We rent delivery robots to hotels. At night one porter covers the whole house, and most calls are for water, towels or a takeaway meal. We need a self-driving indoor robot that staff load and send to a room. It calls the lift by radio, drives to the door and lets the guest take the goods. It serves two rooms per trip, and neither guest may reach the other's goods. The goods stay locked if the power fails.

It shares corridors with children and luggage. It must notice people's feet, table tops and descending stairs, and a bystander must be able to stop it by hand. Guests give orders on a screen and by voice. Hotel staff exchange nothing themselves; our technician must reach the battery without dismantling the goods compartments.

| Need | Target or limit |
|---|---|
| Volume | 3,000 a year |
| Outline | 470 wide, 550 deep, 1,100 mm high at most |
| Mass, empty | 60 kg at most |
| Goods | 15 kg |
| Compartments | each takes a 270 x 360 mm tray; goods 240 mm high in one, 200 mm in the other |
| Opening | within 3 s; nothing reaches over 50 mm beyond the outline; at most 100 N on a trapped hand |
| Running time | 8 h per charge at an average of 90 W |
| Speed | at least 1.3 m/s on the level |
| Stop from top speed | within 0.8 m, level dry floor |
| Floors | 550 mm passages, 40 mm gaps, 15 mm steps, 10 degree ramps |
| Turning on the spot | within a 650 mm circle |
| Existing dock | two sprung contacts, one above the other, 20 mm apart, centred 129 mm over the floor |
| Cost to build | 4,000 euros at most |

## Design

## What the floors and the load ask

I size the drive at the limits: 60 kg of robot and 15 kg of goods.

- Ramp: 75 × 9.81 × sin 10° = 128 N along the slope.
- Ramp foot: with castors 173 mm before and behind the wheels, a wheel must drop 173 × sin 10° / 2 = 15 mm to keep contact.
- Energy: 8 h × 90 W = 720 Wh.

## Where the wheels and doors go

| Question | Taken | Rejected |
|---|---|---|
| Drive axle | in the middle, four castors round it: farthest corner at 290 mm, a 580 mm circle | at the front castors' line: about 880 mm |
| Wheel mounting | sprung arms | rigid: wheels hang 15 mm clear at a ramp's foot |
| Wheel motor | hub motor, 45 mm wide | inline gearmotor with brake: only 48 mm lies between battery channel and arm |
| Doors | sliding | hinged: the opening is over 300 mm wide, and so is the swing |
| Upper door | slides down 284 mm | slides up: about 1,220 mm high when open |

The lower door slides up 296 mm behind the upper one. The open upper door covers the lower compartment, and the open lower door covers all but the top 44 mm of the upper one, so one guest is served at a time.

The robot measures 420 x 490 x 1,000 mm. The lidar looks out of a slit 223 to 250 mm above the floor, where it meets legs. A lidar on top would miss them. At the rear, the docking camera looks out of a window above a second slit. Between the slits, two steel necks carry the tower.

## Keeping the tyres on the floor

Each wheel hangs on a folded 3 mm steel arm, pivoted 96 mm ahead of the axle and 28 mm above the floor. The spring gives (127 − 91) mm × 1.6 N/mm = 58 N. With its lever of 158/96 and the wheel's own weight, about 130 N reaches the tyre.

The low pivot matters in braking: only 28/96 = 0.29 of the braking force comes off the tyre. The arm allows 16 mm of droop and 15 mm of bump. A ramp's sharp crest asks 173 × sin 10° / 2 = 15 mm; with 11 mm the robot would rock over its wheels. So the rubber bump stop is only 8 mm high, and the openings in arm and pan are long enough for the swing. At full bump the wheels carry about 2 × (130 + 15 × 4.4) = 392 N, which leaves 128 N of the empty robot's 520 N on the castors.

| Axis | Needed | Available |
|---|---|---|
| Wheel | 128 N × 0.07 m / 2 = 4.5 N m, about 5 with rolling drag | 6 N m rated, 12 peak |
| Wheel brake | 4.5 N m | 5 N m |
| Door | about 24 N for the heavier door, plus friction | 0.65 N m / 11.5 mm = 57 N; rated at 50 |

Stronger brakes would help little: I estimate that 156 N would lift the empty robot's rear castors, and these give 143 N. The tyre stands 52 mm outside the arm's middle. Even with half the laden robot on one wheel, its two pivot bushes see about 8 MPa.

## Doors that stay level and locked

A door pushed from one side would rack, so one worm gearmotor turns a cross shaft with a toothed belt at each end. The 24-tooth pulleys move the door 72 mm a turn, or 120 mm/s at 100 rpm. The worm holds the door without current. The controller reads the motor current, reverses on an obstacle and limits the drive to 70 N.

Each door runs on two 12 mm ball rails. Their carriages are rated at 3.72 kN, far above the door's weight. The two doors' brackets pass each other because their rail seats differ by 8 mm.

## Tower, skin and process

A welded tower would need machining to make the rail seats true. An extruded aluminium post brings seats, screw ports and panel foot in one section. At 3,000 a year, moulds pay for the skin, while the sheet parts are too few for press tools and are laser-cut.

The cost limit also makes parts serve twice. One side panel, neck and jamb, turned over, fit both sides, and the front lamp lenses also fit the rear.

| Pieces | Material | Process and its demand |
|---|---|---|
| Cap, doors, panels, covers, sill, jambs, liners, thresholds | ABS | injection moulded; 3 mm walls in most, draft throughout |
| Contact carrier | ABS V0 | injection moulded |
| Lamp lenses, sonar bezel | PC | injection moulded |
| Pan 5 mm; deck, necks, arms, cover stays 3 mm; forks 4 mm | S235 | cut, bent where needed, powder coated |
| Battery tray; door, sensor and service brackets | DC01 | laser-cut, bent, powder coated |
| Tower floor, head plate, shelves, motor brackets, straps | galvanised DX51D | laser-cut, bent where needed |
| Posts | 6063-T6 | extruded, drilled, anodised |
| Axle clamps | 6063-T6 | sliced extrusion, tapped, reamed |
| Belt jaws; spring seats | PA6-GF30; acetal | injection moulded |
| Pillars, eccentrics | free-cutting steel | turned |
| Pivot pins, cross shafts | stainless 303 | turned ends, ground; flats milled on the shafts |
| Guide tubes, axle pads | S355 | sawn, pads drilled, zinc plated |
| Charging bars | brass | sawn, tapped, nickel plated |
| Springs | spring steel | coiled, phosphated |
| Circuit boards | FR4 | etched, machine placed |

## Sensing, stopping and wiring

Hub motors, driver, castors, rails, battery, computers, screen and sensors are bought. Two drop sensors, 264 mm up and tilted 18 degrees, meet the floor 264 / tan 18° = 810 mm ahead. A depth camera under the lidar's plane looks up for table tops.

The stop button makes the driver brake at once. Relays cut the power 0.9 s later and the spring brakes fall in.

The battery lead is AWG12 and feeds a 30 A drive fuse on the power board. Wheel leads loop up through grommets in 30 mm holes, with slack for the arms. Supply, bus and USB cables pass through the tower floor. Each base cover has one plug.

## Building and servicing it

1. Fit castors, arms, battery tray and lidar to the pan; close the springs in with the deck.
2. Mount the electronics, then the tower frame with its rails.
3. Fit door drives, shelves, head plate, liners and cap.
4. Hang the lower door, then the upper; hook in the panels.
5. Slide in the battery, then fit the service panel and base covers.

For a battery change, the rear cover comes off and the service panel swings aside. The pack slides out aft.

## Check against the brief

| Target | Verdict |
|---|---|
| Outline, mass | met: 420 x 490 x 1,000 mm, 53 kg |
| Goods, 15 kg | liner floor's sag to be tested |
| Compartments | met: 303 mm between the threshold's lips, 409 mm deep; straight way in 275 and 223 mm high |
| Opening | met: 2.5 s, inside the outline |
| Trapped hand | about 94 N by calculation (70 N plus the upper door's weight, as it opens downwards), too near 100 N for a limit read from the current through a worm; on the way down, where the weight helps, the limit must be set lower, then force and impact tested |
| Running time | met when new: 25.2 V × 30 Ah / 90 W = 8.4 h; an aged pack that gives under 720 of its 756 Wh misses it, so a larger one, and room for it, must be found |
| Speed | met: 1.5 m/s |
| Stop | 0.71 m by calculation at a grip of 0.6 (133 N on 75 kg, plus 50 ms delay); to be tested |
| Passage, gap | passage met, 65 mm each side; gap to be tested, as a castor sinks 6 mm into it |
| Step | to be tested; it needs a run-up, as a standing castor asks 1.33 times its load; the speed that carries front castors, wheels and rear castors over in turn must be worked out first |
| Ramp | to be tested; the arms' 15 mm of bump are just what a sharp crest asks; facing downhill the robot needs a grip of 0.57, so the controller lets it descend only tail first, watched by the docking camera, at 0.3 m/s at most; there a grip of 128 / (260 + 0.29 × 128) = 0.43 holds it, and with a grip of 143 / (260 + 0.29 × 143) = 0.47 the (143 − 128) N that the brakes have to spare stop 75 kg within 0.24 m; at the ramp's foot, though, 15 mm of droop leave the tyres only 2 × (130 − 15 × 4.4) = 128 N, and the grip needed there is still to be calculated |
| Turning | met: 580 mm; to be checked again once the castors stand farther out |
| Dock | met: bars 20 mm apart, centred at 129 mm |
| Feet, stairs, tables | missed for feet: they lie below the lidar's slit, so only the ultrasonic pair 206 mm up and the drop sensors' two narrow beams may catch them; a time-of-flight camera that looks along the floor must be added, and its place, its window, its cable's way and a USB port for it must be worked out; stairs and tables to be tested, as the camera loses a 750 mm table top at 0.72 m, barely beyond the stopping distance |
| Locking, separate guests | shut doors are held by the self-locking worms, but the pull that these and the belts withstand is to be tested; a door that is open when the power fails stays open, so a reserve supply that shuts it must be added |
| Lift, screen and voice | lift radio, touch screen and six microphones are in the cap; to be tested |
| Battery access | met: the goods compartments stay in place |
| Stop by hand | missed: the button is only 162 mm above the floor; the cap needs a second one, wired into the same loop; its place, its leads' way down the tower and their connections on the boards must be worked out |
| Volume | moulds, extrusions and laser-cut sheet suit 3,000 a year; that assembly keeps pace isn't shown, and its hours must be worked out |
| Cost | not costed; shared moulds, extruded posts and untooled sheet parts serve it, but parts and assembly must be priced against the 4,000 euros before release |

Two dangers remain. The sprung wheels carry 260 N, so a push at the cap of (520 − 260) N × 0.155 m / 0.97 m = 42 N rocks the empty robot onto one castor row, and less than 520 N × 0.155 m / 0.97 m = 83 N topples it. Sideways, where a castor can touch the floor only 124 − 18 = 106 mm out, 260 N × 0.106 m / 0.97 m = 28 N rocks it. At a ramp's sharp crest, where only 128 N stays on the castors, less than half of these 42 and 28 N is enough to rock it. The castors must stand farther out on all sides, as far as the 470 x 550 mm outline and the 650 mm turning circle allow, with more room under pan and deck for the arms' longer travel. That gives 30 mm at most, so ballast on the pan, within the 60 kg, may have to help; a push test must prove it. The model below has none of the changes asked for here and in the table yet, and all of them hold up its release. The doors have no hand release, so a dead robot keeps its goods until a technician comes, and a trapped hand too. Each worm needs a crank that the porter can reach with a key; the two gearmotors, now in line and 3 mm apart, must stand side by side to let it in.

design.py (build123d, millimetres) builds the pieces and their assembly, and ends with product, the parts list, where each made piece names the folder of its shop programs. Its other words: bodies: what moves as one, the first standing still; joins: how the copies of a body hold; joints: a tree, each at 0 in the pose drawn; stops: copies that meet at the end of a range; couples: gears, screws, belts and cables; followers: pushed along until they touch; rolls: how it runs on the floor; springs: their two ends; order: each copy with the way it comes from, and how far; show: about six seconds of the product at work; along: threaded on before the wire is fixed; carries: the load of its use; yearly: how many are made in a year; spec: the ratings, loads, sizes and flows of such a product; drives: what moves each axis; tools: tool points with their payload; harnesses: wires and cables with their ends, holds and runs, cut to length. Part 1 of 4:

FILE: design.py
"""Two-compartment hotel delivery robot. Doors toward -y, origin on the floor between the drive wheels."""

import functools
import math

from build123d import *


SIDES = (-1, 1)
LEFT, RIGHT, FORE, AFT, DOWN, UP = (-1, 0, 0), (1, 0, 0), (0, -1, 0), (0, 1, 0), (0, 0, -1), (0, 0, 1)
CUT = Mode.SUBTRACT

# Skin
WIDTH, DEPTH, HEIGHT = 420, 490, 1000
WALL, RIB, DRAFT, SEAM = 3, 1.6, 0.6, 0.6
INSIDE_R, SHUT_OFF = WALL / 2, 3  # the radius where two walls meet, and the lean of edges along which a mould's halves close
CROWN_R, CORNER_R, CORNER_X = 2500, 60, 142
TOWER_X, TOWER_Y = CORNER_X + CORNER_R, 243
BEAD, BEAD_H = 1, 5
BASE_X, BASE_Y, BAND_X = WIDTH / 2 - BEAD, DEPTH / 2 - BEAD, 204
SKIRT_Z, FLARE_Z, BAND_Z, SILL_Z = 37, 227, 276, 284
FRONT_SLIT, REAR_SLIT = (-125, 223, 250), (50, 201, 237)  # back wall, floor and roof at the mouth
DOOR_SEAM_Y, REAR_SEAM_Y = -179, 180
CAP_Z, BROW_Z, SHOULDER_Z, CAP_EDGE_R = 924, 941, 974, 5
BROW_Y = (-224, -204)  # the cap's edge falls from the brow to the side seam between these
HUMP_Y, HUMP_X, HUMP_FOOT_X, CREST_R, HUMP_EDGE_R = (-214, 222), 146, 188, 420, 15
SCREEN_TILT, SCREEN_AT = 7, 111  # the screen's middle, up the slope from its foot
GLASS, LCD, PICTURE, PICTURE_GAP = (262, 178, 2), (232, 152, 7), (218, 136), 1
CHEEK_FOOT, CHEEK_TOP, CHEEK_DEEP, CHEEK_BROW, CHEEK_R = (28, 98), (83, 190), 2.4, 6, 16
LAMP_Z, LAMP_X, LAMP_END_Y = (160, 178), (83, 94), (-203, -191)  # lower and upper edge
GATE_X, GATE_POCKET = 96, (6, 0.8)  # in the lamp window's lower edge, for the vestige of the lens's gate
STOP_Z, WELL_D, WELL_FLOOR_D, WELL_DEEP, STOP_HOLE = 162, 55, 44, 21, 16.2  # IEC 60947-5-1 D16 panel hole
SONAR_Z, SONAR_PITCH, SONAR_D, BEZEL = 206, 26, 14, (50, 22)
GRILLE_Y, GRILLE_Z, GRILLE_D, GRILLE_PITCH, GRILLE_HOLE = -155, 122, 42, 5, 2
EAR_Y, EAR_Z, EAR_D = -8, (68, 217), 14
SKIRT_SLOT, SKIRT_SLOT_X, SKIRT_SLOT_Z = (34, 7), 152, 52  # at the right corner only
SLIT_PLUG_X, SLIT_PLUG_D, SLIT_PLUG_HOLE, BLEND = 45, 12, 9.5, 1.5
TONGUE_W, TONGUE_L, TONGUE_HOLE = 30, 20, 12.6
SIDE_TONGUE_X, SIDE_TONGUE_Y = 189, (-150, 105)
REAR_TONGUE_Y, REAR_TONGUE_X = 226, (-85, 85)
PANEL_RIB_Z, STRAP_Z, STRAP, STRAP_BOSSES = (60, 180, 290), 120, (135, 16, 1.5), 44  # from the side panel's middle
STUD_Y, STUD_D, STUD_NECK = (43.5, 160.5), 5.5, 2  # DIN 923 M4 shoulder screws
SERVICE, SERVICE_Z, SERVICE_Y = (146, 44), 129, 222

# Compartments
BAY_W, BAY_BACK, BAY_R, BAY_DRAFT, LEDGE_Y = 320, 205, 12, 0.52, -204
LIP_H, LIP_T, LIP_X, LEDGE_T = 12, 2.5, (154, 166), 3.5  # the thresholds
BAY_FLARE = (BAY_BACK - DOOR_SEAM_Y) * math.tan(math.radians(BAY_DRAFT))
BAY_H = {"lower": 240, "upper": 315}
BAY_Z = {"lower": 335, "upper": 608}  # floor at the mouth
APRON_X, APRON_Z = 181, {"lower": (SILL_Z + 0.5, 592), "upper": (592.5, 935)}
JAMB_X, JAMB_EAR_X, SLOT_Z, JAMB_NOTCH = (167, 182.5), 198, (316, 902), (187, 193, 18)
JAMB_SCREW_X, JAMB_SCREW_Z = 176, (300, 440, 570, 648, 778, 918)

# Doors and their drives
TRAVEL = {"lower": 296, "upper": 284}
DOOR_Z = {"lower": (SILL_Z + 2, 590), "upper": (SILL_Z + 2 + TRAVEL["upper"], BROW_Z - 2)}
DOOR_Y = {"lower": 228, "upper": TOWER_Y}
DOOR_R = {"lower": 49, "upper": CORNER_R}
DOOR_EDGE_Y = {"lower": DOOR_SEAM_Y - WALL - 1.5, "upper": DOOR_SEAM_Y - 1}
DOORS = ("lower", "upper")
DOOR_BOSS_X, DOOR_BOSS = 132, 12.3  # the boss's face lies this far behind the door's crown
DOOR_RIB_ENDS = {"lower": (6, 6), "upper": (6, 32)}  # the upper door's top rib stops a hand's thickness under the head plate
GLIDE_Y, GLIDE_Z, GLIDE_D, GLIDE_H, GLIDE_HOLE = -167, (-120, 0, 120), 8, 3, 4
BARB, BARB_L = 0.3, 1.5  # of the glides and the hole plugs
BRACKET_T, BRACKET_H = 2, {"lower": 216, "upper": 288}
BRACKET_KNEE_Y, BRACKET_TAIL_Y = {"lower": -183, "upper": -196.5}, {"lower": -90, "upper": 3}
POST_X, WEB_X, POST_Y, POST_FOOT = 168, 172, (DOOR_SEAM_Y + WALL, 36), (6, 12)
SEAT_X, RAIL_Y = {"lower": WEB_X, "upper": 180}, {"lower": -154, "upper": -66}
CARRIAGE_Z, OPENS = {"lower": 430, "upper": 751}, {"lower": 1, "upper": -1}
CARRIAGE_L, CARRIAGE_H, CARRIAGE_HOLES = 46, 13, 20  # miniature rail 12, long carriage
RAIL_L, RAIL_PITCH, RAIL_HOLES = {door: TRAVEL[door] + CARRIAGE_L for door in DOORS}, 25, 13
RAIL_Z = {door: CARRIAGE_Z[door] + OPENS[door] * TRAVEL[door] / 2 for door in DOORS}
RAIL_SCREWS = [k * RAIL_PITCH for k in range(-6, 7, 2)]
BRACKET_X = {door: SEAT_X[door] + CARRIAGE_H for door in DOORS}
BUFFER_D, BUFFER_H = 10, 10
SHAFT_Y, SHAFT_Z, SHAFT_D, SHAFT_L = {"lower": -118, "upper": 2}, 304, 8, 386
BELT_X, BELT_W, BELT_PITCH, BELT_SPAN, PULLEY_TEETH = 179, 9, 3, 489, 24  # HTD 3M
BELT_IN, BELT_OUT, PULLEY_W, PULLEY_HUB = 11.1, 12.3, 12.7, 7.5
BELT_TOOTH, JAW, JAW_X, JAW_SLOT, JAW_SCREWS, JAW_LEVEL = 1.1, (20, 22), 173.5, 10, 12, 3
JAW_Y = (BELT_TOOTH - BELT_IN - BELT_OUT) / 2  # from the shaft to the middle of the belt's front run
ECCENTRIC, ECCENTRIC_L, ECCENTRIC_HEAD = 1, 13.8, 2
SWITCH_Y, SWITCH_H, SWITCH_GAP, SWITCH_SIDE = {"lower": -97, "upper": -43}, 5.5, 1.5, {"lower": -1, "upper": 1}
SWITCH_X = {door: BRACKET_X[door] - SWITCH_GAP - SWITCH_H for door in DOORS}
SWITCH_Z = {door: sorted(CARRIAGE_Z[door] + k * OPENS[door] * TRAVEL[door] - 12 for k in (0, 1)) for door in DOORS}
POST_HOLE, LEAD_Y = SHAFT_D + 2, {-1: -84, 1: -29}  # the switch leads pass the web here
PORT_X, BEARING_BOLTS = 173, 37
GEARBOX_X, GEARBOX_HOLES = -40, [(y, z) for y in (-13, 35) for z in (-15, 15)]
MOTOR_FEET = [(18, -12), (18, 34)]

# Tower frame
PLATE_T, FLOOR_T, HEAD_T = 2, 3, 1.5
FLOOR_Z, HEAD_Z = BAND_Z + FLOOR_T, 936  # the posts stand between these
REAR_POST, REAR_POST_Y, REAR_PORTS = (18, 32), 150, 21
PANEL_SEAT_X = POST_X + REAR_POST[0]  # the side panels bear on both posts here
PORTS = [(PORT_X, SWITCH_Y[door]) for door in DOORS] + [(POST_X + REAR_POST[0] / 2, REAR_POST_Y + s * REAR_PORTS / 2) for s in SIDES]
SHELF_Y, SHELF_SCREW_Y, SHELF_DROP = (18, 164), (28, REAR_POST_Y), 14
CAP_SCREWS, CAP_HOLE = [(150, -205), (186, 60), (175, 192)], 5.2  # M4, with room for the scatter of the cap's shrinkage
SILL_SCREWS = [(-110, -197), (110, -197)]
TRUNK_HOLE, HEAD_HOLE, HEAD_Y, HEAD_FLANGE = (100, 26), (176, 85), (-226, 234), (280, 14)
MIC_Y, MIC_Z, MIC_RING, MIC_BOSSES, MIC_BOARD_D = 42, 986, 44, 58, 68
TABLET_Y, TABLET_Z, TABLET_HOLES = 135, 972, (92, 62)

# Chassis
WHEEL_D, WHEEL_W, TRACK, AXLE_D, AXLE_FLAT, AXLE_END = 140, 45, 340, 16, 7, 104
CASTOR_X, CASTOR_Y, CASTOR_D, CASTOR_W, CASTOR_TYRE, CASTOR_TRAIL, CASTOR_HOLES = 124, 173, 75, 62, 21.5, 18, 46
CASTOR_NOSE_Z = 20  # the hood ends this far over the floor, so the treads meet a step of 15 first
PAN_Z, PAN_T, DECK_Z, DECK_T = 95, 5, 160, 3
PAN_TOP, DECK_TOP = PAN_Z + PAN_T, DECK_Z + DECK_T
PILLARS, PILLAR_D, PILLAR_TAP = [(128, -115), (128, 28), (175, 110)], 14, 13
NECK_X, NECK_T, NECK_FLANGE, NECK_SCREWS = 195.9, 3, 55, [(150, -90), (150, 15)]
NECK_Y = (FRONT_SLIT[0] + WALL, REAR_SLIT[0] - WALL)
NECK_MID = (sum(NECK_Y) / 2, (DECK_TOP + BAND_Z) / 2)
SLIT_SCREW_X, STAY_T, STAY_W, STAY_SCREW_Z = 176, 3, (24, 90), (NECK_MID[1] - 20, NECK_MID[1] + 20)
SLIT_SCREW_Z = {-1: 236, 1: NECK_MID[1]}
ARM_X, ARM_W, ARM_T = 118, 44, 3
ARM_RANGE = (-9.6, 9.45)  # 16 of droop at the wheel, for the foot of a 10 degree ramp, and 15 of bump, for its crest
ARM_TOP = WHEEL_D / 2 - AXLE_FLAT
PIVOT_Y, PIVOT_Z, PIN_D, BUSH_D, FORK_T, FORK_GAP = -96, 28, 10, 12, 4, 47  # long and low: braking takes only 0.29 of its force off the tyre
FORK_Y, FORK_W, FORK_FOOT, FORK_HOLES = -88, 40, PIVOT_Z - 11, (24, 24)
CLAMP_W, CLAMP_H, CLAMP_BOLTS, AXLE_PAD = 43, 24, 30, (30, 46, 8)
CLAMP_X = (AXLE_END - ARM_X, ARM_W / 2)  # as long as the axle's flats, whose shoulder stops on it
DOWEL, DOWEL_DEEP, DOWELS = (3, 10), 7, [(s * 8.5, s * CLAMP_BOLTS / 2) for s in SIDES]  # they set the wheel's track and toe
DOWEL_SLOT = (4.2, 3.2)  # the rear dowel's seat in the arm points at the front one's
SPRING_Y, SPRING_OD, SPRING_WIRE, SPRING_COILS, SPRING_FREE = 62, 25, 2.2, 12.5, 127  # 58 N; at the tyre 130 N and 4.4 N/mm, so all castors stay down in a full stop
SPRING_SEAT, SPIGOT, SEAT_BORE, SEAT_FLARE = (27, 3), (20, 7), 12.8, 12  # flange and spigot: across, high
SEAT_RANGE = (-27, 30)  # of the lower seat along the guide tube, from droop to bump
TUBE_D, TUBE_WALL, DROOP_Z, DROOP_RING, DROOP_WASHER, BUMP_Y, BUMP_H = 12, 1.5, 32, 3, 2, 39, 8
BATTERY, BATTERY_Y, BATTERY_Z, TRAY_T, TRAY_PLAY, TRAY_HOLES = (90, 280, 118), 45, 36, 2, 1, (114, 236)
FOAM, FOAM_Y = (60, 40, 9), 70  # squeezed by a third between deck and battery
LIDAR_Y, LIDAR_Z, LIDAR_W, LIDAR_D, BRIDGE_X = -160, 193, 62, 58, 62
NOSE_CAMERA, NOSE_Y, NOSE_Z, NOSE_NOTCH_Y = (30, 24, 12), -205, 215, -218  # its top stands in the slit's floor, under the lidar's plane
NOSE_TILT, NOSE_HOLES, NOSE_OPTICS = 18, (5.5, -4), (7, 8)  # it looks out of the slit from 1 to 35 degrees up
FLOOR_SENSOR_Y, FLOOR_SENSOR_Z = -CASTOR_Y, 19  # between the castors, which climb a step before it gets there
DROP_AT, DROP_BODY, DROP_TILT = (140, -155, 264), (11, 21, 31), 18
DROP_HOLES, DROP_FEET, DROP_OPTICS, OPTIC_D = (7, 25.4), (11, 22), (8, 12.5), 4
DROP_WINDOW, DROP_WINDOW_Y = (18, 38), -196
SPEAKER_X, SPEAKER_LUGS = 196, [(168, GRILLE_Y - 14), (168, GRILLE_Y + 14)]
BAR_L, BAR_W, BAR_T, BAR_PITCH, SWITCH_PITCH, CARRIER_BOSSES = 58, 10, 4, 20, 116, (80, 26)
CARRIER_WALL, BAR_SCREWS, LUG_X, LUG_T = 2.5, 48, 11, 0.8
PAN_LEAD, DECK_LEAD, WHEEL_GROMMET_D = (70, 84), (70, 102), 30  # the wheel leads rise here

# Electronics: middle, size, screw pattern
BOARD_T, STANDOFF_L = 1.6, 10
POWER_BOARD = ((-20, -83), (186, 76), (176, 66))
POWER_POSTS, MAIN_FUSE = [(-38, -8), (32, 33)], (-41, -24)  # two more screws beside its plugs, and the fuse holder's peg
MOTION_BOARD = ((108, -45), (58, 122), (50, 114))
DOOR_BOARD = ((60, 105), (116, 76), (108, 68))
DRIVER = ((-4, -10), (150, 66, 32), (140, 50))
COMPUTER = ((0, 165), (150, 76, 30), (140, 60))
FAN, FAN_SIZE, FAN_HOLES = (112, 135), 50, 40
DECK_HOLES, GROMMET_D = [(-127, -84), (-124, 138)], 20
CAMERA, CAMERA_Y, CAMERA_Z, CAMERA_TILT = (90, 25, 25), 212, 262, 20  # at the rear skin, over the slit
CAMERA_SCREWS, CAMERA_WINDOW, CAMERA_WINDOW_Z = [(-8, 195), (8, 195)], (84, 20), 252
LAMP_BOARD, LAMP_BOARD_X, LAMP_BOARD_Y, LAMP_BOARD_Z, LAMP_HOLES = (90, 34), 134, 216, 160, (60, 18)
SONAR_BOSSES, SONAR_Y = 66, -230

# The nets on each plug, from pin 1
VOLTS = 25.2
PLUGS = {
    "service": "KEY ON GND DOCK ON FREE",
    "link": "+12V GND GND +5V LOOP STOP1 STOP2 RUN1 RUN2 MIDDLE ARMED DOCKED LIFT RELEASE",
    "brake": "BRAKE_P BRAKE_N",
    "tower": "DOORS GND ON",
    "driver": "CANH CANL GND STOP1 STOP2",
    "bus": "CANH CANL GND LINE_P LINE_N STOP1",
    "computer": "+12V GND TX RX",
    "gauge": "RS485_A RS485_B GND",
    "fan": "AUX GND",
    "nose": "SPK_P SPK_N SPK_P SPK_N AUX STRIP GND AUX DROP1 GND AUX DROP2 GND",
    "fascia": "LOOP STOP1 LOOP STOP2 AUX TRIG ECHO GND LAMPS LAMP LAMPS LAMP",
    "tail": "LAMPS LAMP LAMPS LAMP",
    "head": "+12V GND CANH CANL LINE_P LINE_N",
    "microphones": "+3V3 GND WS SCK SD1 SD2 SD3 SD4 SD5 SD6",
    **{f"{door} motor": f"M{k}_P M{k}_N GND +3V3 A{k} B{k}" for k, door in enumerate(DOORS, 1)},
    **{f"{door} switches": f"+12V LOW{k} GND +12V HIGH{k} GND" for k, door in enumerate(DOORS, 1)},
}

CLEAR = {3: 3.4, 4: 4.5, 5: 5.5, 6: 6.6, 8: 9}  # ISO 273 medium
LOOSE_M3 = 3.8  # with room for the sheet metal's tolerance
PILOT = 2.4  # for 2.9 mm tapping screws


def slope(degrees):
    return math.tan(math.radians(degrees))


def grid(middle, spans):
    return [(middle[0] + i * spans[0] / 2, middle[1] + j * spans[1] / 2) for i in SIDES for j in SIDES]


def oblong(middle, spans):
    a, b, c, d = grid(middle, spans)
    return [a, c, d, b]


def both_sides(points):
    return [(s * x, *rest) for s in SIDES for x, *rest in points]


def level(points, z):
    return [(x, y, z) for x, y in points]


def facing(at, way, x_dir=None):
    """A place whose z axis points that way."""
    return Plane(at, x_dir=x_dir or (AFT if way[0] else RIGHT), z_dir=way).location


# Features: each acts on the part that is being built.


def block(x0, x1, y0, y1, z0, z1, mode=Mode.ADD):
    with Locations(((x0 + x1) / 2, (y0 + y1) / 2, (z0 + z1) / 2)):
        Box(abs(x1 - x0), abs(y1 - y0), abs(z1 - z0), mode=mode)


def rods(points, way, d, length, mode=Mode.ADD, draft=0):
    """Round bars from these points; with draft they grow along the way."""
    with Locations(*[facing(p, way) for p in points]):
        if draft:
            Cone(d / 2, d / 2 + length * slope(draft), length, align=(None, None, Align.MIN), mode=mode)
        else:
            Cylinder(d / 2, length, align=(None, None, Align.MIN), mode=mode)


def holes(points, way, d, depth, draft=0):
    rods(points, way, d, depth, CUT, draft)


def ribs(rows, way, length, mode=Mode.ADD):
    """Drafted ribs, each (middle of its tip, width, height), that grow along the way."""
    for at, w, h in rows:
        extrude(Face.make_rect(w, h, Plane(facing(at, way))), amount=length, taper=-DRAFT, mode=mode)


def outline(points, radii=None):
    """A polygon; radii rounds the corners that it names by their number."""
    with BuildSketch() as shape:
        Polygon(*points, align=None)
        for k, r in (radii or {}).items():
            fillet(shape.vertices().sort_by_distance((*points[k], 0))[0], r)
    face = shape.face()
    return face if face.normal_at().Z > 0 else -face


def hexagon(flats, z0, z1, mode=Mode.ADD):
    extrude(Pos(0, 0, z0) * outline([tuple(Vector(flats / math.sqrt(3), 0).rotate(Axis.Z, a))[:2] for a in range(0, 360, 60)]), amount=z1 - z0, mode=mode)


def folded(points, t):
    """The section of a strip bent along this middle line, with an inside radius of one thickness."""
    with BuildSketch() as section:
        with BuildLine():
            FilletPolyline(*points, radius=1.5 * t)
        trace(line_width=t)
    return section.sketch


def flange(edge, out, way, width, leg, t):
    """A square bend off a plate's edge (a point of its middle plane); leg is its outside length."""
    plane = Plane(edge, x_dir=out, z_dir=Vector(out).cross(Vector(way)))
    extrude(plane * folded([(-t, 0), (1.5 * t, 0), (1.5 * t, leg - t / 2)], t), amount=width / 2, both=True)


def plan(half_depth, corner=CORNER_R, inset=0, half_width=None):
    """The robot from above: crowned ends and round corners; the sides are straight, or swell to half_width."""
    lean = math.asin(CORNER_X / (CROWN_R - corner))
    centre_y = half_depth - CROWN_R + (CROWN_R - corner) * math.cos(lean)
    swell = 2 * math.atan((half_width - CORNER_X - corner) / centre_y) - math.radians(DRAFT) if half_width else 0
    arc = [(CORNER_X + (corner - inset) * math.cos(a), centre_y + (corner - inset) * math.sin(a)) for a in (swell, math.pi / 4, math.pi / 2 - lean)]
    with BuildSketch() as shape:
        with BuildLine():
            for i in SIDES:
                ThreePointArc((-arc[2][0], i * arc[2][1]), (0, i * (half_depth - inset)), (arc[2][0], i * arc[2][1]))
                for j in SIDES:
                    ThreePointArc(*[(i * x, j * y) for x, y in arc])
                    if half_width:
                        TangentArc((i * arc[0][0], j * arc[0][1]), (i * (half_width - inset), 0), tangent=(i * math.sin(swell), -j * math.cos(swell)))
                if not half_width:
                    Line((i * arc[0][0], -arc[0][1]), (i * arc[0][0], arc[0][1]))
        make_face()
    face = shape.face()
    return face if face.normal_at().Z > 0 else -face


def column(face, z0, z1):
    return Solid.extrude(Pos(0, 0, z0) * face, (0, 0, z1 - z0))


def across(face, half=WIDTH):
    """A side view (y, z) drawn through the whole width."""
    return Solid.extrude(Plane.YZ.offset(-half) * face, (2 * half, 0, 0))


# Base covers


def base_plan(inset=0):
    return plan(BASE_Y, inset=inset, half_width=BASE_X)


def cheeks(inset):
    """The two sunken fields round the lamps: deepest under the brow, fading toward the point of the V."""
    (x0, z0), (x1, z1), face = CHEEK_FOOT, CHEEK_TOP, base_plan(inset)
    rise = z1 - CHEEK_BROW - z0 + 1
    with BuildPart() as fields:
        field = Plane.XZ.offset(BASE_Y + 1 - inset) * outline([(x0, z0), (WIDTH, z0), (WIDTH, z1), (x1, z1)], {3: CHEEK_R})
        add(Solid.extrude(field, (100, BASE_Y + LAMP_END_Y[1] + 4 - inset, 0)))
        add(Solid.extrude(Pos(0, 0.2, z0 - 1) * face, (0, CHEEK_DEEP - 0.2, rise)), mode=CUT)
        add(Solid.extrude(Pos(0, CHEEK_DEEP, z1 - CHEEK_BROW) * face, (0, 0.2 - CHEEK_DEEP, CHEEK_BROW)), mode=CUT)
        mirror(about=Plane.YZ)
    return fields.part


@functools.cache
def base_body(end, inset=0):
    """The solid base with the slit and cheeks of one end (-1 front, 1 rear); with an inset, the room inside it."""
    back, floor, roof = FRONT_SLIT if end < 0 else REAR_SLIT
    mouth, past = end * (DEPTH / 2 + 2), 40 * bool(inset)
    close = abs(mouth - back) * slope(DRAFT)
    band = plan(TOWER_Y, inset=inset, half_width=BAND_X)
    with BuildPart() as body:
        add(column(base_plan(inset), SKIRT_Z - past, FLARE_Z))
        loft([Pos(0, 0, FLARE_Z) * base_plan(inset), Pos(0, 0, BAND_Z - 8) * band], ruled=True)
        add(column(band, BAND_Z - 8, BAND_Z + past))
        if not inset:
            add(column(base_plan(-BEAD), SKIRT_Z, SKIRT_Z + BEAD_H))
        add(Rot(0, 0, 90 + 90 * end) * cheeks(inset), mode=CUT)
        wall = back - end * inset
        add(across(outline([(wall, floor + close - inset), (mouth, floor - inset), (mouth, roof + inset), (wall, roof - close + inset)], None if inset else dict.fromkeys((0, 3), INSIDE_R))), mode=CUT)
        if inset == WALL:
            fillet(body.edges(Select.NEW), INSIDE_R)
    return body.part


def lamp_window(gap=0):
    """The front right lamp's opening, which wraps the corner; with a gap, the room that its lens fills."""
    (z0, z1), (x0, x1), (y0, y1) = LAMP_Z, LAMP_X, LAMP_END_Y
    front = outline([(x0 + 2 * gap, z0 + gap), (WIDTH / 2 + 20, z0 + gap), (WIDTH / 2 + 20, z1 - gap), (x1 + gap, z1 - gap)], {0: 2, 3: 8})
    with BuildPart() as window:
        extrude(Plane.XZ.offset(-y1 - 1) * front, amount=BASE_Y + y1 + 6, taper=-DRAFT)
        add(across(outline([(y0 - gap, z0 + gap - 1), (y1 - gap, z1 + 2), (-DEPTH, z1 + 2), (-DEPTH, z0 + gap - 1)], {0: 14})), mode=Mode.INTERSECT)
    return window.part


def lamp_windows(end):
    return [Rot(0, 0, 90 + 90 * end) * w for w in (lamp_window(), lamp_window().mirror(Plane.YZ))]


def seam_ears(gap=0):
    """The rear cover's round ears, which reach across the side seam."""
    r = EAR_D / 2 + gap
    root = r + (2 - EAR_Y + r) * slope(SHUT_OFF)
    return [across(outline([(2, z - root), (2, z + root), (EAR_Y - r, z + r), (EAR_Y - r, z - r)], {2: r - 0.2, 3: r - 0.2})) for z in EAR_Z]


def grille_holes(side, x):
    spots = [((i + j % 2 / 2) * GRILLE_PITCH, j * GRILLE_PITCH * math.sqrt(3) / 2) for i in range(-5, 6) for j in range(-5, 6)]
    return [(side * x, GRILLE_Y + u, GRILLE_Z + v) for u, v in spots if math.hypot(u, v) < GRILLE_D / 2]


def lamp_screws(end, upper):
    """Where a cover's bosses (the lower row) or the lenses' (the upper) meet the lamp boards."""
    z = LAMP_BOARD_Z + (1 if upper else -1) * LAMP_HOLES[1] / 2
    return both_sides([(LAMP_BOARD_X + s * LAMP_HOLES[0] / 2, end * LAMP_BOARD_Y, z) for s in SIDES])


def base_cover(end, more_bosses=()):
    """What the two covers share: shell, lamp windows and bosses, lips that grip the pan, screw holes in the slit."""
    out, bosses = (0, end, 0), lamp_screws(end, False) + list(more_bosses)
    with BuildPart() as inside:
        rods(bosses, out, 6, 30, draft=DRAFT)
        holes(bosses, out, PILOT + 0.1, 30, draft=-DRAFT)
        ribs([((s * 112, end * 226, z), 50, 2) for s in SIDES for z in (PAN_Z - 1.4, PAN_TOP + 1.4)], out, 20)
        add(base_body(end, WALL / 2), mode=Mode.INTERSECT)
    with BuildPart() as half:
        block(-WIDTH, WIDTH, end * SEAM / 2, end * DEPTH, 0, HEIGHT)
        add(seam_ears(0 if end > 0 else SEAM), mode=Mode.ADD if end > 0 else CUT)
    with BuildPart() as cover:
        add(base_body(end))
        add(base_body(end, WALL), mode=CUT)
        add(half.part, mode=Mode.INTERSECT)
        add(inside.part)
        add(lamp_windows(end), mode=CUT)
        ribs([((s * GATE_X, end * (BASE_Y - 3 * WALL), LAMP_Z[0]), GATE_POCKET[0], 2 * GATE_POCKET[1]) for s in SIDES], out, 3 * WALL, CUT)
        holes(both_sides([(SLIT_SCREW_X, NECK_Y[end > 0], SLIT_SCREW_Z[end])]), out, LOOSE_M3, WALL)
    return cover.part


def button_well(inset=0):
    """The cone that sinks the stop button into the nose."""
    flare = (WELL_D - WELL_FLOOR_D) / 2 / WELL_DEEP
    length = WELL_DEEP + inset + (-1 if inset else 1)
    r = WELL_FLOOR_D / 2 + inset * (1 - flare)
    with BuildPart() as well:
        with Locations(facing((0, WELL_DEEP + inset - BASE_Y, STOP_Z), FORE)):
            Cone(r, r + flare * length, length, align=(None, None, Align.MIN))
        fillet(well.edges().sort_by(Axis.Y)[-1], INSIDE_R + inset)
    return well.part


SLIT_PLUGS = both_sides([(SLIT_PLUG_X, FRONT_SLIT[0], SLIT_SCREW_Z[-1])])


def sensor_notch():
    """The lidar, and the front camera ahead of it, slide into this notch in the slit's floor and back wall."""
    nose = NOSE_CAMERA[0] / 2 + 1
    rear = nose + (LIDAR_Y - NOSE_NOTCH_Y) * slope(SHUT_OFF)
    with BuildPart() as notch:
        with BuildSketch(Plane(facing((0, LIDAR_Y - LIDAR_W / 2 - 1, FRONT_SLIT[2] - 18.5), AFT))):
            Rectangle(LIDAR_W + 2, 25)
        extrude(amount=LIDAR_W + 12, taper=-SHUT_OFF)
        add(column(outline([(-nose, NOSE_NOTCH_Y), (nose, NOSE_NOTCH_Y), (rear, LIDAR_Y), (-rear, LIDAR_Y)], {0: 2, 1: 2}), FRONT_SLIT[1] - WALL, FRONT_SLIT[1] + WALL))
    return notch.part


def drop_windows(top=BAND_Z):
    """The drop sensors look down through these in the slit's roof, and out of its mouth."""
    middles = both_sides([(DROP_AT[0] + sum(DROP_OPTICS) / 2, DROP_WINDOW_Y)])
    return [column(outline(oblong(at, DROP_WINDOW), dict.fromkeys(range(4), 4)), FRONT_SLIT[2] - 2, top) for at in middles]


def make_front_cover():
    with BuildPart() as cover:
        add(base_cover(-1, both_sides([(SONAR_BOSSES / 2, SONAR_Y, SONAR_Z)])))
        add(button_well(WALL))
        fillet(cover.edges(Select.NEW), INSIDE_R)
        add(button_well(), mode=CUT)
        fillet(cover.edges().filter_by(lambda e: all(abs((e @ k - Vector(0, -BASE_Y, STOP_Z)).length - WELL_D / 2) < 0.1 for k in (0, 0.3, 0.6))), BLEND)
        holes([(0, -BASE_Y, STOP_Z)], AFT, STOP_HOLE, 2 * WELL_DEEP)
        with BuildSketch(Plane(facing((0, -BASE_Y - 1, SONAR_Z), AFT))):
            SlotOverall(*BEZEL)
        extrude(amount=WALL + 2, mode=CUT)
        add([sensor_notch(), *drop_windows()], mode=CUT)
        with BuildSketch(Plane(facing((SKIRT_SLOT_X, -BASE_Y, SKIRT_SLOT_Z), AFT))):
            SlotOverall(*SKIRT_SLOT)
        extrude(amount=20, taper=DRAFT, mode=CUT)
        holes(SLIT_PLUGS, AFT, SLIT_PLUG_HOLE, WALL)
        for s in SIDES:
            holes(grille_holes(s, TOWER_X - 6), (s, 0, 0), GRILLE_HOLE, 15)
    return cover.part


def make_rear_cover():
    with BuildPart() as cover:
        add(base_cover(1))
        with BuildSketch(Plane(facing((0, BASE_Y + 1, SERVICE_Z), FORE))):  # window for the contact carrier
            RectangleRounded(SERVICE[0] + 1.6, SERVICE[1] + 1.6, 8.8)
        extrude(amount=10, mode=CUT)
        with BuildSketch(Plane(facing((0, BASE_Y + 1, CAMERA_WINDOW_Z), FORE))):  # window for the docking camera
            SlotOverall(*CAMERA_WINDOW)
        extrude(amount=10, mode=CUT)
        with Locations(*[facing((s * (BASE_X - 0.1), EAR_Y, z), (s, 0, 0)) for s in SIDES for z in EAR_Z]):
            CounterSinkHole(CLEAR[3] / 2, 3.4, depth=2 * WALL, counter_sink_angle=90)
    return cover.part


def make_right_lens():
    bosses = lamp_screws(-1, True)[2:]
    with BuildPart() as lens:
        add(lamp_window(0.2))
        add(base_body(-1, WALL), mode=CUT)
        rods(bosses, FORE, 5.8, 30, draft=DRAFT)
        add(base_body(-1), mode=Mode.INTERSECT)
        holes(bosses, FORE, PILOT + 0.2, 14, draft=-DRAFT)
    return lens.part


def make_left_lens():
    with BuildPart() as lens:
        mirror(make_right_lens(), about=Plane.YZ)
    return lens.part


def make_sonar_bezel():
    with BuildPart() as bezel:
        with BuildSketch():  # flange, bonded behind the cover
            SlotOverall(BEZEL[0] + 6, BEZEL[1] + 3)
        extrude(amount=-1.2)
        with BuildSketch():
            SlotOverall(BEZEL[0] - 0.4, BEZEL[1] - 0.4)
        extrude(amount=WALL, taper=2)
        holes(both_sides([(SONAR_PITCH / 2, 0, -1.2)]), UP, SONAR_D + 0.3, 5, draft=1)
    return bezel.part


def make_sill():
    seats = level(SILL_SCREWS, FLOOR_Z)
    with BuildPart() as sill:
        extrude(Pos(0, 0, BAND_Z + SEAM) * plan(TOWER_Y), amount=SILL_Z - BAND_Z - SEAM, taper=1)
        fillet(sill.edges().group_by(Axis.Z)[-1], 2)
        extrude(Pos(0, 0, BAND_Z) * plan(TOWER_Y, inset=WALL), amount=SILL_Z - BAND_Z - WALL, taper=1, mode=CUT)
        add(across(outline([(DOOR_SEAM_Y, BAND_Z), (DEPTH, BAND_Z), (DEPTH, SILL_Z + 1), (DOOR_SEAM_Y - 0.1, SILL_Z + 1)])), mode=CUT)
        rods(seats, UP, 9, 4, draft=1)
        ribs([((x, -208, FLOOR_Z), RIB, 44) for x in (-140, -70, 0, 70, 140)], UP, 4)
        holes(seats, UP, LOOSE_M3, 8)
    return sill.part


# Tower skin


def tower_body(inset=0, door="upper"):
    return column(plan(DOOR_Y[door], DOOR_R[door], inset), 0, HEIGHT + 50)


def door_bosses(door):
    reach = BRACKET_H[door] / 2 - 14
    return both_sides([(DOOR_BOSS_X, DOOR_BOSS - DOOR_Y[door], CARRIAGE_Z[door] + k * reach) for k in (-1, 0, 1)])


def door_panel(door):
    (z0, z1), edge, face = DOOR_Z[door], DOOR_EDGE_Y[door], -DOOR_Y[door] - 1
    lean, tip = (edge - face) * slope(DRAFT), face + DOOR_BOSS
    low, high = z0 + DOOR_RIB_ENDS[door][0], z1 - DOOR_RIB_ENDS[door][1]
    if door == "upper":
        side = outline([(face, z0), (edge, z0 + lean), (edge, CAP_Z - 2), (BROW_Y[1] - 1, CAP_Z - 1.7), (BROW_Y[0] - 1, z1 - 0.3), (face, z1)], {3: 8, 4: 14})
    else:
        side = outline([(face, z0), (edge, z0 + lean), (edge, z1 - lean), (face, z1)])
    with BuildPart() as panel:
        add(across(side))
        add(tower_body(WALL, door), mode=CUT)
        ribs([((0, tip, low + k * (high - low) / 3), WIDTH, RIB) for k in range(4)], FORE, 11)
        ribs([((x, tip - 0.5, (low + high) / 2), RIB, high - low) for x in (-100, 0, 100)], FORE, 11)
        rods(door_bosses(door), FORE, 8, 11, draft=1)
        add(tower_body(0, door), mode=Mode.INTERSECT)
        holes(door_bosses(door), FORE, 4, 6)
    return panel.part


def make_upper_door():
    return door_panel("upper")


def make_lower_door():
    return door_panel("lower")


PANEL_H, PANEL_Z = CAP_Z - BAND_Z - 2 * SEAM, (CAP_Z + BAND_Z) / 2
SIDE_TONGUES = ([(SIDE_TONGUE_X, y) for y in SIDE_TONGUE_Y], RIGHT, TOWER_X - SIDE_TONGUE_X - 2)
REAR_TONGUES = ([(x, REAR_TONGUE_Y) for x in REAR_TONGUE_X], AFT, TOWER_Y - REAR_TONGUE_Y - WALL)


def step_end(run):
    """The height of a tongue's step, this far in from its root in the panel's wall."""
    return PANEL_H / 2 + (run - 2) * slope(SHUT_OFF)


def tongues(feet, out, step):
    """A panel's sunken tongues at both ends: the upper ones hook into the head plate, the lower ones are screwed."""
    for s in SIDES:
        ribs([((x, y, s * (step_end(step) - WALL / 2)), TONGUE_W + 1, WALL) for x, y in feet], (*out[:2], -s * slope(SHUT_OFF + DRAFT)), step)
        for x, y in feet:
            tongue = outline(oblong((0, 0), (TONGUE_W, TONGUE_L + 2)), dict.fromkeys((2, 3) if s > 0 else (0, 1), 4))
            extrude(facing((x, y, s * (PANEL_H + TONGUE_L - 2) / 2), out, Vector(UP).cross(Vector(out))) * tongue, amount=WALL, taper=-1)
        holes(level(feet, s * (PANEL_H / 2 + TONGUE_HOLE)), out, LOOSE_M3, WALL)


STRAP_X, STRAP_Y = PANEL_SEAT_X + STUD_NECK, sum(STUD_Y) / 2
STUD_Z = [PANEL_Z + s * STRAP_Z for s in SIDES]


def make_side_panel():
    y0, y1, uprights = DOOR_SEAM_Y + SEAM, REAR_SEAM_Y - SEAM, (POST_Y[1], 172)
    bosses = [(STRAP_X, y, z) for y, z in grid((STRAP_Y, 0), (STRAP_BOSSES, 2 * STRAP_Z))]
    with BuildPart() as panel:
        with BuildSketch(Plane(facing((TOWER_X, (y0 + y1) / 2, 0), LEFT))):
            Rectangle(y1 - y0, PANEL_H)
        extrude(amount=WALL, taper=2)
        ribs([((TOWER_X - 4.5, y0 + 1.5, 0), 2.4, PANEL_H - 16)], RIGHT, 3)  # lip along the door slot
        ribs([((PANEL_SEAT_X + 3, y, 0), RIB, PANEL_H - 40) for y in uprights], RIGHT, 11)
        ribs([((PANEL_SEAT_X, sum(uprights) / 2, s * z), uprights[1] - uprights[0], RIB) for s in SIDES for z in PANEL_RIB_Z], RIGHT, 14)  # they bear on both posts
        rods(bosses, RIGHT, 6, 12, draft=DRAFT)
        holes(bosses, RIGHT, PILOT + 0.1, 11, draft=-DRAFT)
        tongues(*SIDE_TONGUES)
    return panel.part


def make_panel_strap():
    """Screwed to a side panel; as the panel is pushed up, its notches slide under the heads of the posts' studs."""
    (w, h), r = (size / 2 for size in STRAP[:2]), STUD_D / 2 + 0.5
    notches = [(STRAP_Y - y + u, v) for y in STUD_Y for u, v in ((r + 2, h), (r, h - 4), (r, -r), (-r, -r), (-r, h - 4), (-r - 2, h))]
    with BuildPart() as strap:
        extrude(outline([(-w, -h), (w, -h), (w, h), *notches, (-w, h)], {0: 3, 1: 3, 2: 1.5, -1: 1.5, **dict.fromkeys((5, 6, 11, 12), 2.5)}), amount=STRAP[2])
        holes(both_sides([(STRAP_BOSSES / 2, 0, 0)]), UP, CLEAR[3], STRAP[2])
    return strap.part


def make_rear_panel():
    lean = (TOWER_Y - REAR_SEAM_Y) * slope(DRAFT)
    with BuildPart() as panel:
        add(across(outline([(REAR_SEAM_Y, lean - PANEL_H / 2), (TOWER_Y + 1, -PANEL_H / 2), (TOWER_Y + 1, PANEL_H / 2), (REAR_SEAM_Y, PANEL_H / 2 - lean)])))
        add(Pos(0, 0, -PANEL_Z) * tower_body(WALL), mode=CUT)
        ribs([((0, TOWER_Y - 12, z), WIDTH, RIB) for z in (-300, -180, -60, 60, 180, 300)], AFT, 11)
        ribs([((x, TOWER_Y - 11.5, 0), RIB, 600) for x in (-60, 60)], AFT, 11)
        tongues(*REAR_TONGUES)
        add(Pos(0, 0, -PANEL_Z) * tower_body(), mode=Mode.INTERSECT)
    return panel.part


SCREEN = Pos(0, HUMP_Y[0], SHOULDER_Z) * Rot(SCREEN_TILT, 0, 0) * Pos(0, SCREEN_AT, 0)
MICS = [(MIC_RING / 2 * math.sin(math.radians(a)), MIC_RING / 2 * math.cos(math.radians(a))) for a in range(0, 360, 60)]
MIC_SCREWS = both_sides([(MIC_BOSSES / 2, MIC_Y, MIC_Z)])
TABLET_SCREWS = level(grid((0, TABLET_Y), TABLET_HOLES), TABLET_Z)


def screen_pocket(w, h, r, deep, taper):
    """An upright pocket with its floor parallel to the screen, this deep under the glass."""
    with BuildPart() as pocket:
        with BuildSketch(Plane(((SCREEN * Pos(0, 0, -deep)).position - (0, 0, 20)))):
            RectangleRounded(w - 40 * slope(taper), h * math.cos(math.radians(SCREEN_TILT)) - 40 * slope(taper), r)
        extrude(amount=50, taper=-taper)
        split(bisect_by=Plane(SCREEN).offset(-deep))
    return pocket.part


@functools.cache
def cap_body(inset=0):
    """The solid cap: a flat shoulder and a hump that rises at the screen's tilt and falls away to the rear."""
    tilt, top, foot = math.radians(SCREEN_TILT), HEIGHT - inset, SHOULDER_Z - inset
    knee_z = top - CREST_R * (1 - math.cos(tilt))
    knee_y = HUMP_Y[0] + (knee_z - foot) / math.tan(tilt)
    crest, run = (knee_y + CREST_R * math.sin(tilt), top), (HUMP_FOOT_X - HUMP_X) / (top - foot)
    with BuildPart() as hump:
        with BuildSketch(Plane.YZ):
            with BuildLine():
                Polyline((HUMP_Y[1], foot - 1), (HUMP_Y[0] - 1 / math.tan(tilt), foot - 1), (knee_y, knee_z))
                TangentArc(crest, (knee_y, knee_z), tangent=(-1, 0))
                TangentArc(crest, (HUMP_Y[1], foot - 1), tangent=(1, 0))
            make_face()
        extrude(amount=TOWER_X, both=True)
        flanks = outline([(-HUMP_FOOT_X - 2 * run, foot - 2), (HUMP_FOOT_X + 2 * run, foot - 2), (HUMP_X - run, top + 1), (run - HUMP_X, top + 1)])
        extrude(Plane.XZ * flanks, amount=DEPTH, both=True, mode=Mode.INTERSECT)
        fillet(hump.edges().filter_by(lambda e: abs((e @ 0.5).X) > HUMP_X - 1 and (e @ 0.5).Z > foot), HUMP_EDGE_R - inset)
        add(column(plan(TOWER_Y, inset=CAP_EDGE_R + 2), CAP_Z, HEIGHT + 1), mode=Mode.INTERSECT)
    with BuildPart() as body:
        extrude(Pos(0, 0, CAP_Z - inset) * plan(TOWER_Y, inset=inset), amount=SHOULDER_Z - CAP_Z, taper=1)
        fillet(body.edges().group_by(Axis.Z)[-1], CAP_EDGE_R - inset)
        add(hump.part)
        add(screen_pocket(GLASS[0] + 0.6 + 2 * inset, GLASS[1] + 1.2 + 2 * inset, 3 + inset, GLASS[2] + inset, 1), mode=CUT)
    return body.part


def under_cap():
    """All that lies under the cap's edge, which rises to a brow over the door."""
    return across(outline([(-DEPTH, BROW_Z), (BROW_Y[0], BROW_Z), (BROW_Y[1], CAP_Z + 0.2), (DEPTH, CAP_Z + 0.2), (DEPTH, 0), (-DEPTH, 0)], {1: 16, 2: 6}))


def make_cap():
    posts, ducts = level(both_sides(CAP_SCREWS), HEAD_Z + HEAD_T), [(x, MIC_Y + y, MIC_Z) for x, y in MICS]
    with BuildPart() as inside:
        rods(posts, UP, 9, 50, draft=DRAFT)
        rods(MIC_SCREWS + TABLET_SCREWS, UP, 6, 30, draft=DRAFT)
        rods(ducts, UP, 5, 20, draft=DRAFT)
        holes(posts, UP, 4.8, 50, draft=-DRAFT)
        holes(MIC_SCREWS + TABLET_SCREWS, UP, PILOT + 0.1, 30, draft=-DRAFT)
        add(cap_body(WALL / 2), mode=Mode.INTERSECT)
    with BuildPart() as cap:
        add(cap_body())
        add(cap_body(WALL), mode=CUT)
        add(under_cap(), mode=CUT)
        add(inside.part)
        add(screen_pocket(LCD[0] + 2, LCD[1] + 4, 2, GLASS[2] + WALL + 1, 0), mode=CUT)
        holes(posts, UP, 5, 8)
        holes(ducts, UP, 2, 20, draft=-DRAFT)
    return cap.part


# Compartments


def bay_body(door, wall=0):
    """A compartment's room, or with a wall the solid round it, opening toward the mouth by its draft."""
    with BuildPart() as body:
        with BuildSketch(Plane(facing((0, BAY_BACK + wall, BAY_Z[door] + BAY_FLARE + BAY_H[door] / 2), FORE))):
            RectangleRounded(BAY_W + 2 * wall, BAY_H[door] + 2 * wall, BAY_R + wall)
        extrude(amount=BAY_BACK + wall - DOOR_SEAM_Y, taper=-BAY_DRAFT)
        fillet(body.edges().group_by(Axis.Y)[-1], 6 + wall)
    return body.part


def liner(door):
    z0, z1 = APRON_Z[door]
    with BuildPart() as tub:
        add(bay_body(door, WALL))
        with BuildSketch(Plane(facing((0, DOOR_SEAM_Y, (z0 + z1) / 2), AFT))):
            Rectangle(2 * APRON_X, z1 - z0)
        extrude(amount=WALL, taper=2)
        fillet(tub.faces().filter_by(Plane.XZ).sort_by(Axis.Y)[1].inner_wires()[0].edges(), INSIDE_R)
        add(bay_body(door), mode=CUT)
        fillet(tub.faces().sort_by(Axis.Y)[0].inner_wires()[0].edges(), WALL)
        ribs([((0, LEDGE_Y + LIP_T / 2, BAY_Z[door] - 2), BAY_W - 24, 2.4)], AFT, DOOR_SEAM_Y - LEDGE_Y + 2)  # the floor runs on to the threshold
        fillet(tub.edges().sort_by_distance((0, DOOR_SEAM_Y, BAY_Z[door] - LEDGE_T))[0], INSIDE_R)
        holes(both_sides([(JAMB_SCREW_X, DOOR_SEAM_Y, z) for z in JAMB_SCREW_Z if z0 < z < z1]), AFT, CLEAR[4], WALL)
    return tub.part


def make_lower_liner():
    return liner("lower")


def make_upper_liner():
    return liner("upper")


THRESHOLD_BACK = Plane((0, DOOR_SEAM_Y, LIP_H), z_dir=(0, -1, slope(2 * SHUT_OFF)))  # it clears the radius under the ledge


def threshold_body(inset=0):
    """The solid threshold, with the bay's floor at z = 0; with an inset, the room inside it."""
    (nose, root), front, past = (x - inset for x in LIP_X), LEDGE_Y - LIP_T - 0.2 + inset, 5 + inset
    rear = root + past * (root - nose) / (DOOR_SEAM_Y - front)
    with BuildPart() as body:
        extrude(Pos(0, 0, inset - LEDGE_T - LIP_T) * outline([(-nose, front), (nose, front), (rear, DOOR_SEAM_Y + past), (-rear, DOOR_SEAM_Y + past)], dict.fromkeys((0, 1), 8 - inset)), amount=LIP_H + LEDGE_T + LIP_T, taper=-1 - bool(inset))
        fillet(body.edges().group_by(Axis.Z)[0].sort_by(Axis.Y)[:-1], 1.5 * LIP_T - inset)
    return body.part


def make_threshold():
    """A tray bonded under a liner's ledge: its lip keeps the goods in the bay and off the doors."""
    with BuildPart() as threshold:
        add(threshold_body())
        add(threshold_body(LIP_T), mode=CUT)
        split(bisect_by=THRESHOLD_BACK)
    return threshold.part


JAMB_Z = sum(SLOT_Z) / 2


def make_jamb():
    end, slot = JAMB_Z - APRON_Z["lower"][0], SLOT_Z[1] - JAMB_Z
    x0, x1, deep = JAMB_NOTCH
    upper = [(JAMB_X[1], slot), (JAMB_EAR_X, slot), (JAMB_EAR_X, end), (x1, end), (x1, end - deep), (x0, end - deep), (x0, end), (JAMB_X[0], end)]
    with BuildPart() as jamb:
        extrude(Plane.XZ * outline(upper + [(x, -z) for x, z in upper[::-1]], dict.fromkeys((0, 4, 5, 10, 11, 15), 2)), amount=WALL, taper=2)
        holes([(JAMB_SCREW_X, 0, z - JAMB_Z) for z in JAMB_SCREW_Z], FORE, CLEAR[4], WALL)
    return jamb.part


CARRIER_H = DEPTH / 2 - SERVICE_Y - BAR_T


def carrier_body(inset=0):
    with BuildPart() as body:
        with BuildSketch():
            RectangleRounded(SERVICE[0] - 2 * inset, SERVICE[1] - 2 * inset, 8 - inset)
        extrude(amount=CARRIER_H - inset, taper=1)
    return body.part

def make_contact_carrier():
    bosses = level(grid((0, 0), CARRIER_BOSSES), 0)
    with BuildPart() as carrier:
        add(carrier_body())
        add(carrier_body(CARRIER_WALL), mode=CUT)
        rods(bosses, UP, 5.8, CARRIER_H - 1, draft=DRAFT)
        holes(bosses, UP, PILOT + 0.1, 16, draft=-DRAFT)
        holes(both_sides([(SWITCH_PITCH / 2, 0, CARRIER_H)]), DOWN, 19.2, 3)
        holes(level(grid((0, 0), (BAR_SCREWS, BAR_PITCH)), CARRIER_H), DOWN, CLEAR[3], 3)
        with BuildSketch(Plane.XY.offset(CARRIER_H)):  # the ring terminals lie on the bars in these windows
            with GridLocations(0, BAR_PITCH, 1, 2):
                RectangleRounded(BAR_SCREWS - 14, BAR_W - 2, 2)
        extrude(amount=-CARRIER_WALL, mode=CUT)
    return carrier.part


# Chassis: all of it lies behind the covers

CASTORS = grid((0, 0), (2 * CASTOR_X, 2 * CASTOR_Y))
CASTOR_SCREWS = [p for c in CASTORS for p in grid(c, (CASTOR_HOLES, CASTOR_HOLES))]
FORK_SCREWS = both_sides(grid((ARM_X, FORK_Y), FORK_HOLES))
TRAY_SCREWS = grid((0, BATTERY_Y), TRAY_HOLES)
PAN_LEADS = both_sides([PAN_LEAD])
BRIDGE_SCREWS, LIDAR_SCREWS = grid((0, LIDAR_Y), (2 * BRIDGE_X + 28, 44)), grid((0, LIDAR_Y), (50, 50))
SENSOR_SCREWS, SERVICE_SCREWS = both_sides([(22, FLOOR_SENSOR_Y)]), both_sides([(80, SERVICE_Y - 11)])
DROP_SCREWS = both_sides([(DROP_AT[0] + s * DROP_FEET[0], DROP_AT[1] + DROP_FEET[1]) for s in SIDES])
DROP_BOLTS = [(0, DROP_HOLES[0], s * DROP_HOLES[1] / 2) for s in SIDES]


def make_pan():
    with BuildPart() as pan:
        with BuildSketch(Plane.XY.offset(PAN_Z)):
            add(plan(BASE_Y, inset=WALL + 1.5))
            with Locations(*both_sides([(TRACK / 2 + 25, -2)])):  # wheel wells; the wheels swing forward as they rise
                RectangleRounded(100, WHEEL_D + 20, 6, mode=CUT)
            with Locations((0, BATTERY_Y - BATTERY[1] / 2 - 4)):  # open to the rear, where the battery slides out
                RectangleRounded(BATTERY[0] + 8, DEPTH, 3, align=(Align.CENTER, Align.MIN), mode=CUT)
            with Locations(*both_sides([(ARM_X + 13, -8)])):  # the axle clamps rise into these
                RectangleRounded(60, 54, 4, mode=CUT)
        extrude(amount=PAN_T)
        for d, points in (
            (SPRING_OD + 8, both_sides([(ARM_X, SPRING_Y + 1)])),
            (WHEEL_GROMMET_D, PAN_LEADS),
            (20, [(0, FLOOR_SENSOR_Y)]),
            (CLEAR[6], both_sides(PILLARS)),
            (5, CASTOR_SCREWS + FORK_SCREWS + TRAY_SCREWS),
            (4, BRIDGE_SCREWS + SENSOR_SCREWS + SERVICE_SCREWS + both_sides([*SPEAKER_LUGS, (ARM_X, BUMP_Y)])),
        ):
            holes(level(points, PAN_Z), UP, d, PAN_T)
    return pan.part


def screws_of(unit):
    return grid(unit[0], unit[2])


DECK_POSTS = screws_of(POWER_BOARD) + [(POWER_BOARD[0][0] + x, POWER_BOARD[0][1] + y) for x, y in POWER_POSTS] + screws_of(MOTION_BOARD)


def make_deck():
    half = [(NECK_X, NECK_Y[0]), (NECK_X, 130), (160, 166), (80, 166), (80, 206)]
    with BuildPart() as deck:
        with BuildSketch(Plane.XY.offset(DECK_Z)):
            add(outline(half + [(-x, y) for x, y in half[::-1]], dict.fromkeys(range(2 * len(half)), 5)))
        extrude(amount=DECK_T)
        for d, points in (
            (FAN_SIZE - 5, [FAN]),
            (GROMMET_D, DECK_HOLES),
            (WHEEL_GROMMET_D, both_sides([DECK_LEAD])),
            (CLEAR[8], both_sides([(ARM_X, SPRING_Y)])),
            (CLEAR[6], both_sides(PILLARS + NECK_SCREWS)),
            (4.2, DECK_POSTS),
            (3, screws_of(DRIVER) + screws_of(COMPUTER) + grid(FAN, (FAN_HOLES, FAN_HOLES))),
        ):
            holes(level(points, DECK_Z), UP, d, DECK_T)
    return deck.part


def make_pillar():
    with BuildPart() as pillar:
        rods([(0, 0, 0)], UP, PILLAR_D, DECK_Z - PAN_TOP)
        chamfer(pillar.edges().filter_by(GeomType.CIRCLE), 0.5)
        for z, way in ((0, UP), (DECK_Z - PAN_TOP, DOWN)):
            holes([(0, 0, z)], way, 6, PILLAR_TAP)
            holes([(0, 0, z)], way, 5, PILLAR_TAP + 3)
    return pillar.part


def channel(width, top, bottom, t):
    """An upside-down U, seen from the front."""
    x = (width - t) / 2
    return Plane.XZ * folded([(-x, bottom), (-x, top - t / 2), (x, top - t / 2), (x, bottom)], t)


def make_swing_arm():
    nose, tail, low, high = PIVOT_Y - 11, SPRING_Y + 20, FORK_FOOT, ARM_TOP - 19
    with BuildPart() as arm:
        extrude(channel(ARM_W, ARM_TOP, low - 1, ARM_T), amount=1 - nose, both=True)
        add(across(outline([(nose, low), (PIVOT_Y + 8, low), (40, high), (tail, high), (tail, ARM_TOP + 1), (nose, ARM_TOP + 1)], {0: 8, 1: 8, 2: 8, 3: 3})), mode=Mode.INTERSECT)
        holes([(-ARM_W, PIVOT_Y, PIVOT_Z)], RIGHT, BUSH_D, 2 * ARM_W)
        holes([(0, s * CLAMP_BOLTS / 2, ARM_TOP) for s in SIDES], DOWN, CLEAR[6], ARM_T)
        holes(level(DOWELS[:1], ARM_TOP), DOWN, DOWEL[0], ARM_T)
        with BuildSketch(Plane((*DOWELS[1], ARM_TOP), x_dir=Vector(DOWELS[1]) - Vector(DOWELS[0]))):
            SlotOverall(*DOWEL_SLOT)
        extrude(amount=-ARM_T, mode=CUT)
        with BuildSketch(Plane((0, SPRING_Y + 2.5, ARM_TOP))):  # it swings past the guide tube
            SlotOverall(TUBE_D + 14, TUBE_D + 2, rotation=90)
        extrude(amount=-ARM_T, mode=CUT)
    return arm.part


def make_fork():
    with BuildPart() as fork:
        extrude(channel(FORK_GAP + 2 * FORK_T, PAN_Z, FORK_FOOT, FORK_T), amount=FORK_W / 2, both=True)
        holes([(-FORK_GAP, PIVOT_Y - FORK_Y, PIVOT_Z)], RIGHT, PIN_D, 2 * FORK_GAP)
        holes(level(grid((0, 0), FORK_HOLES), PAN_Z), DOWN, CLEAR[5], FORK_T)
    return fork.part


PIN_L, PIN_PLAY, CLIP_AT, GROOVE = 62, 0.05, FORK_GAP / 2 + FORK_T + 0.3, (8, 1.05)  # groove for DIN 6799 8


def make_pivot_pin():
    with BuildPart() as pin:
        Cylinder((PIN_D - PIN_PLAY) / 2, PIN_L)
        chamfer(pin.edges().filter_by(GeomType.CIRCLE), 0.5)
        for s in SIDES:
            holes([(0, 0, s * CLIP_AT)], (0, 0, s), PIN_D, GROOVE[1])
            rods([(0, 0, s * CLIP_AT)], (0, 0, s), *GROOVE)
    return pin.part


CLAMP_GAP = 0.4


def axle_clamp_section():
    """Its legs stop short of the arm, so that the screws squeeze the axle's flats."""
    w, slot = CLAMP_W / 2, AXLE_D / 2 + 0.05
    return outline([(-w, CLAMP_GAP), (-slot, CLAMP_GAP), (-slot, 2 * AXLE_FLAT), (slot, 2 * AXLE_FLAT), (slot, CLAMP_GAP), (w, CLAMP_GAP), (w, CLAMP_H), (-w, CLAMP_H)], {0: 0.5, 1: 1, 2: 3, 3: 3, 4: 1, 5: 0.5, 6: 2, 7: 2})


def make_axle_clamp():
    with BuildPart() as clamp:
        extrude(Plane.YZ.offset(CLAMP_X[0]) * axle_clamp_section(), amount=CLAMP_X[1] - CLAMP_X[0])
        holes([(0, s * CLAMP_BOLTS / 2, 0) for s in SIDES], UP, 6, CLAMP_H)
        holes(level(DOWELS, 0), UP, DOWEL[0], CLAMP_H)
    return clamp.part


def make_axle_pad():
    with BuildPart() as pad:
        Box(*AXLE_PAD, align=(Align.CENTER, Align.CENTER, Align.MAX))
        holes([(0, s * CLAMP_BOLTS / 2, 0) for s in SIDES], DOWN, CLEAR[6], AXLE_PAD[2])
    return pad.part


SPRING_Z = (ARM_TOP + SPRING_SEAT[1], DECK_Z - SPRING_SEAT[1])
SPRING_FITTED, TUBE_L = SPRING_Z[1] - SPRING_Z[0], DECK_Z - DROOP_Z + DROOP_RING


def make_spring():
    with BuildPart() as spring:
        rods([(0, 0, 0)], UP, SPRING_OD, SPRING_FITTED)
        holes([(0, 0, 0)], UP, SPRING_OD - 2 * SPRING_WIRE, SPRING_FITTED)
    return spring.part


def make_spring_seat():
    """One at each end of a spring, centred by the guide tube. Its bore flares both ways, so that it can lie flat on the rocking arm."""
    d, t = SPRING_SEAT
    with BuildPart() as seat:
        rods([(0, 0, 0)], UP, d, t, draft=-1)
        rods([(0, 0, t)], UP, *SPIGOT, draft=-3)
        chamfer(seat.edges().sort_by(Axis.Z)[-1], 0.4)
        holes([(0, 0, t / 2)], UP, SEAT_BORE, t + SPIGOT[1], draft=SEAT_FLARE)
        holes([(0, 0, t / 2)], DOWN, SEAT_BORE, t, draft=SEAT_FLARE)
    return seat.part


def make_guide_tube():
    """The droop bolt draws it tight under the deck; the spring's seats ride on it."""
    with BuildPart() as tube:
        rods([(0, 0, 0)], UP, TUBE_D, TUBE_L)
        holes([(0, 0, 0)], UP, TUBE_D - 2 * TUBE_WALL, TUBE_L)
    return tube.part


def hat(foot, leg, foot_z, top_z, t):
    """A top-hat section by its middle line."""
    return folded([(-foot, foot_z), (-leg, foot_z), (-leg, top_z), (leg, top_z), (leg, foot_z), (foot, foot_z)], t)


def make_battery_tray():
    """A channel under the pan with a stop in front; the service bracket closes it behind."""
    floor, side, front = BATTERY_Z - TRAY_T / 2, BATTERY[0] / 2 + TRAY_PLAY, BATTERY_Y - BATTERY[1] / 2 - TRAY_PLAY + TRAY_T
    with BuildPart() as tray:
        extrude(Plane.XZ.offset(-front) * hat(TRAY_HOLES[0] / 2 + 9, side + TRAY_T / 2, PAN_Z - TRAY_T / 2, floor, TRAY_T), amount=BATTERY[1], dir=AFT)
        fillet(tray.edges().filter_by(Axis.Z).group_by(lambda e: abs((e @ 0).X))[-1], 4)
        flange((0, front, floor), FORE, UP, BATTERY[0] - 16, 24, TRAY_T)
        holes(level(TRAY_SCREWS, PAN_Z), DOWN, CLEAR[5], TRAY_T)
        with BuildSketch(Plane.XY.offset(PAN_Z)):  # room for the wheel leads' grommets
            with Locations(*both_sides([PAN_LEAD])):
                RectangleRounded(WHEEL_GROMMET_D + 6, WHEEL_GROMMET_D + 6, 10)
        extrude(amount=-TRAY_T, mode=CUT)
    return tray.part
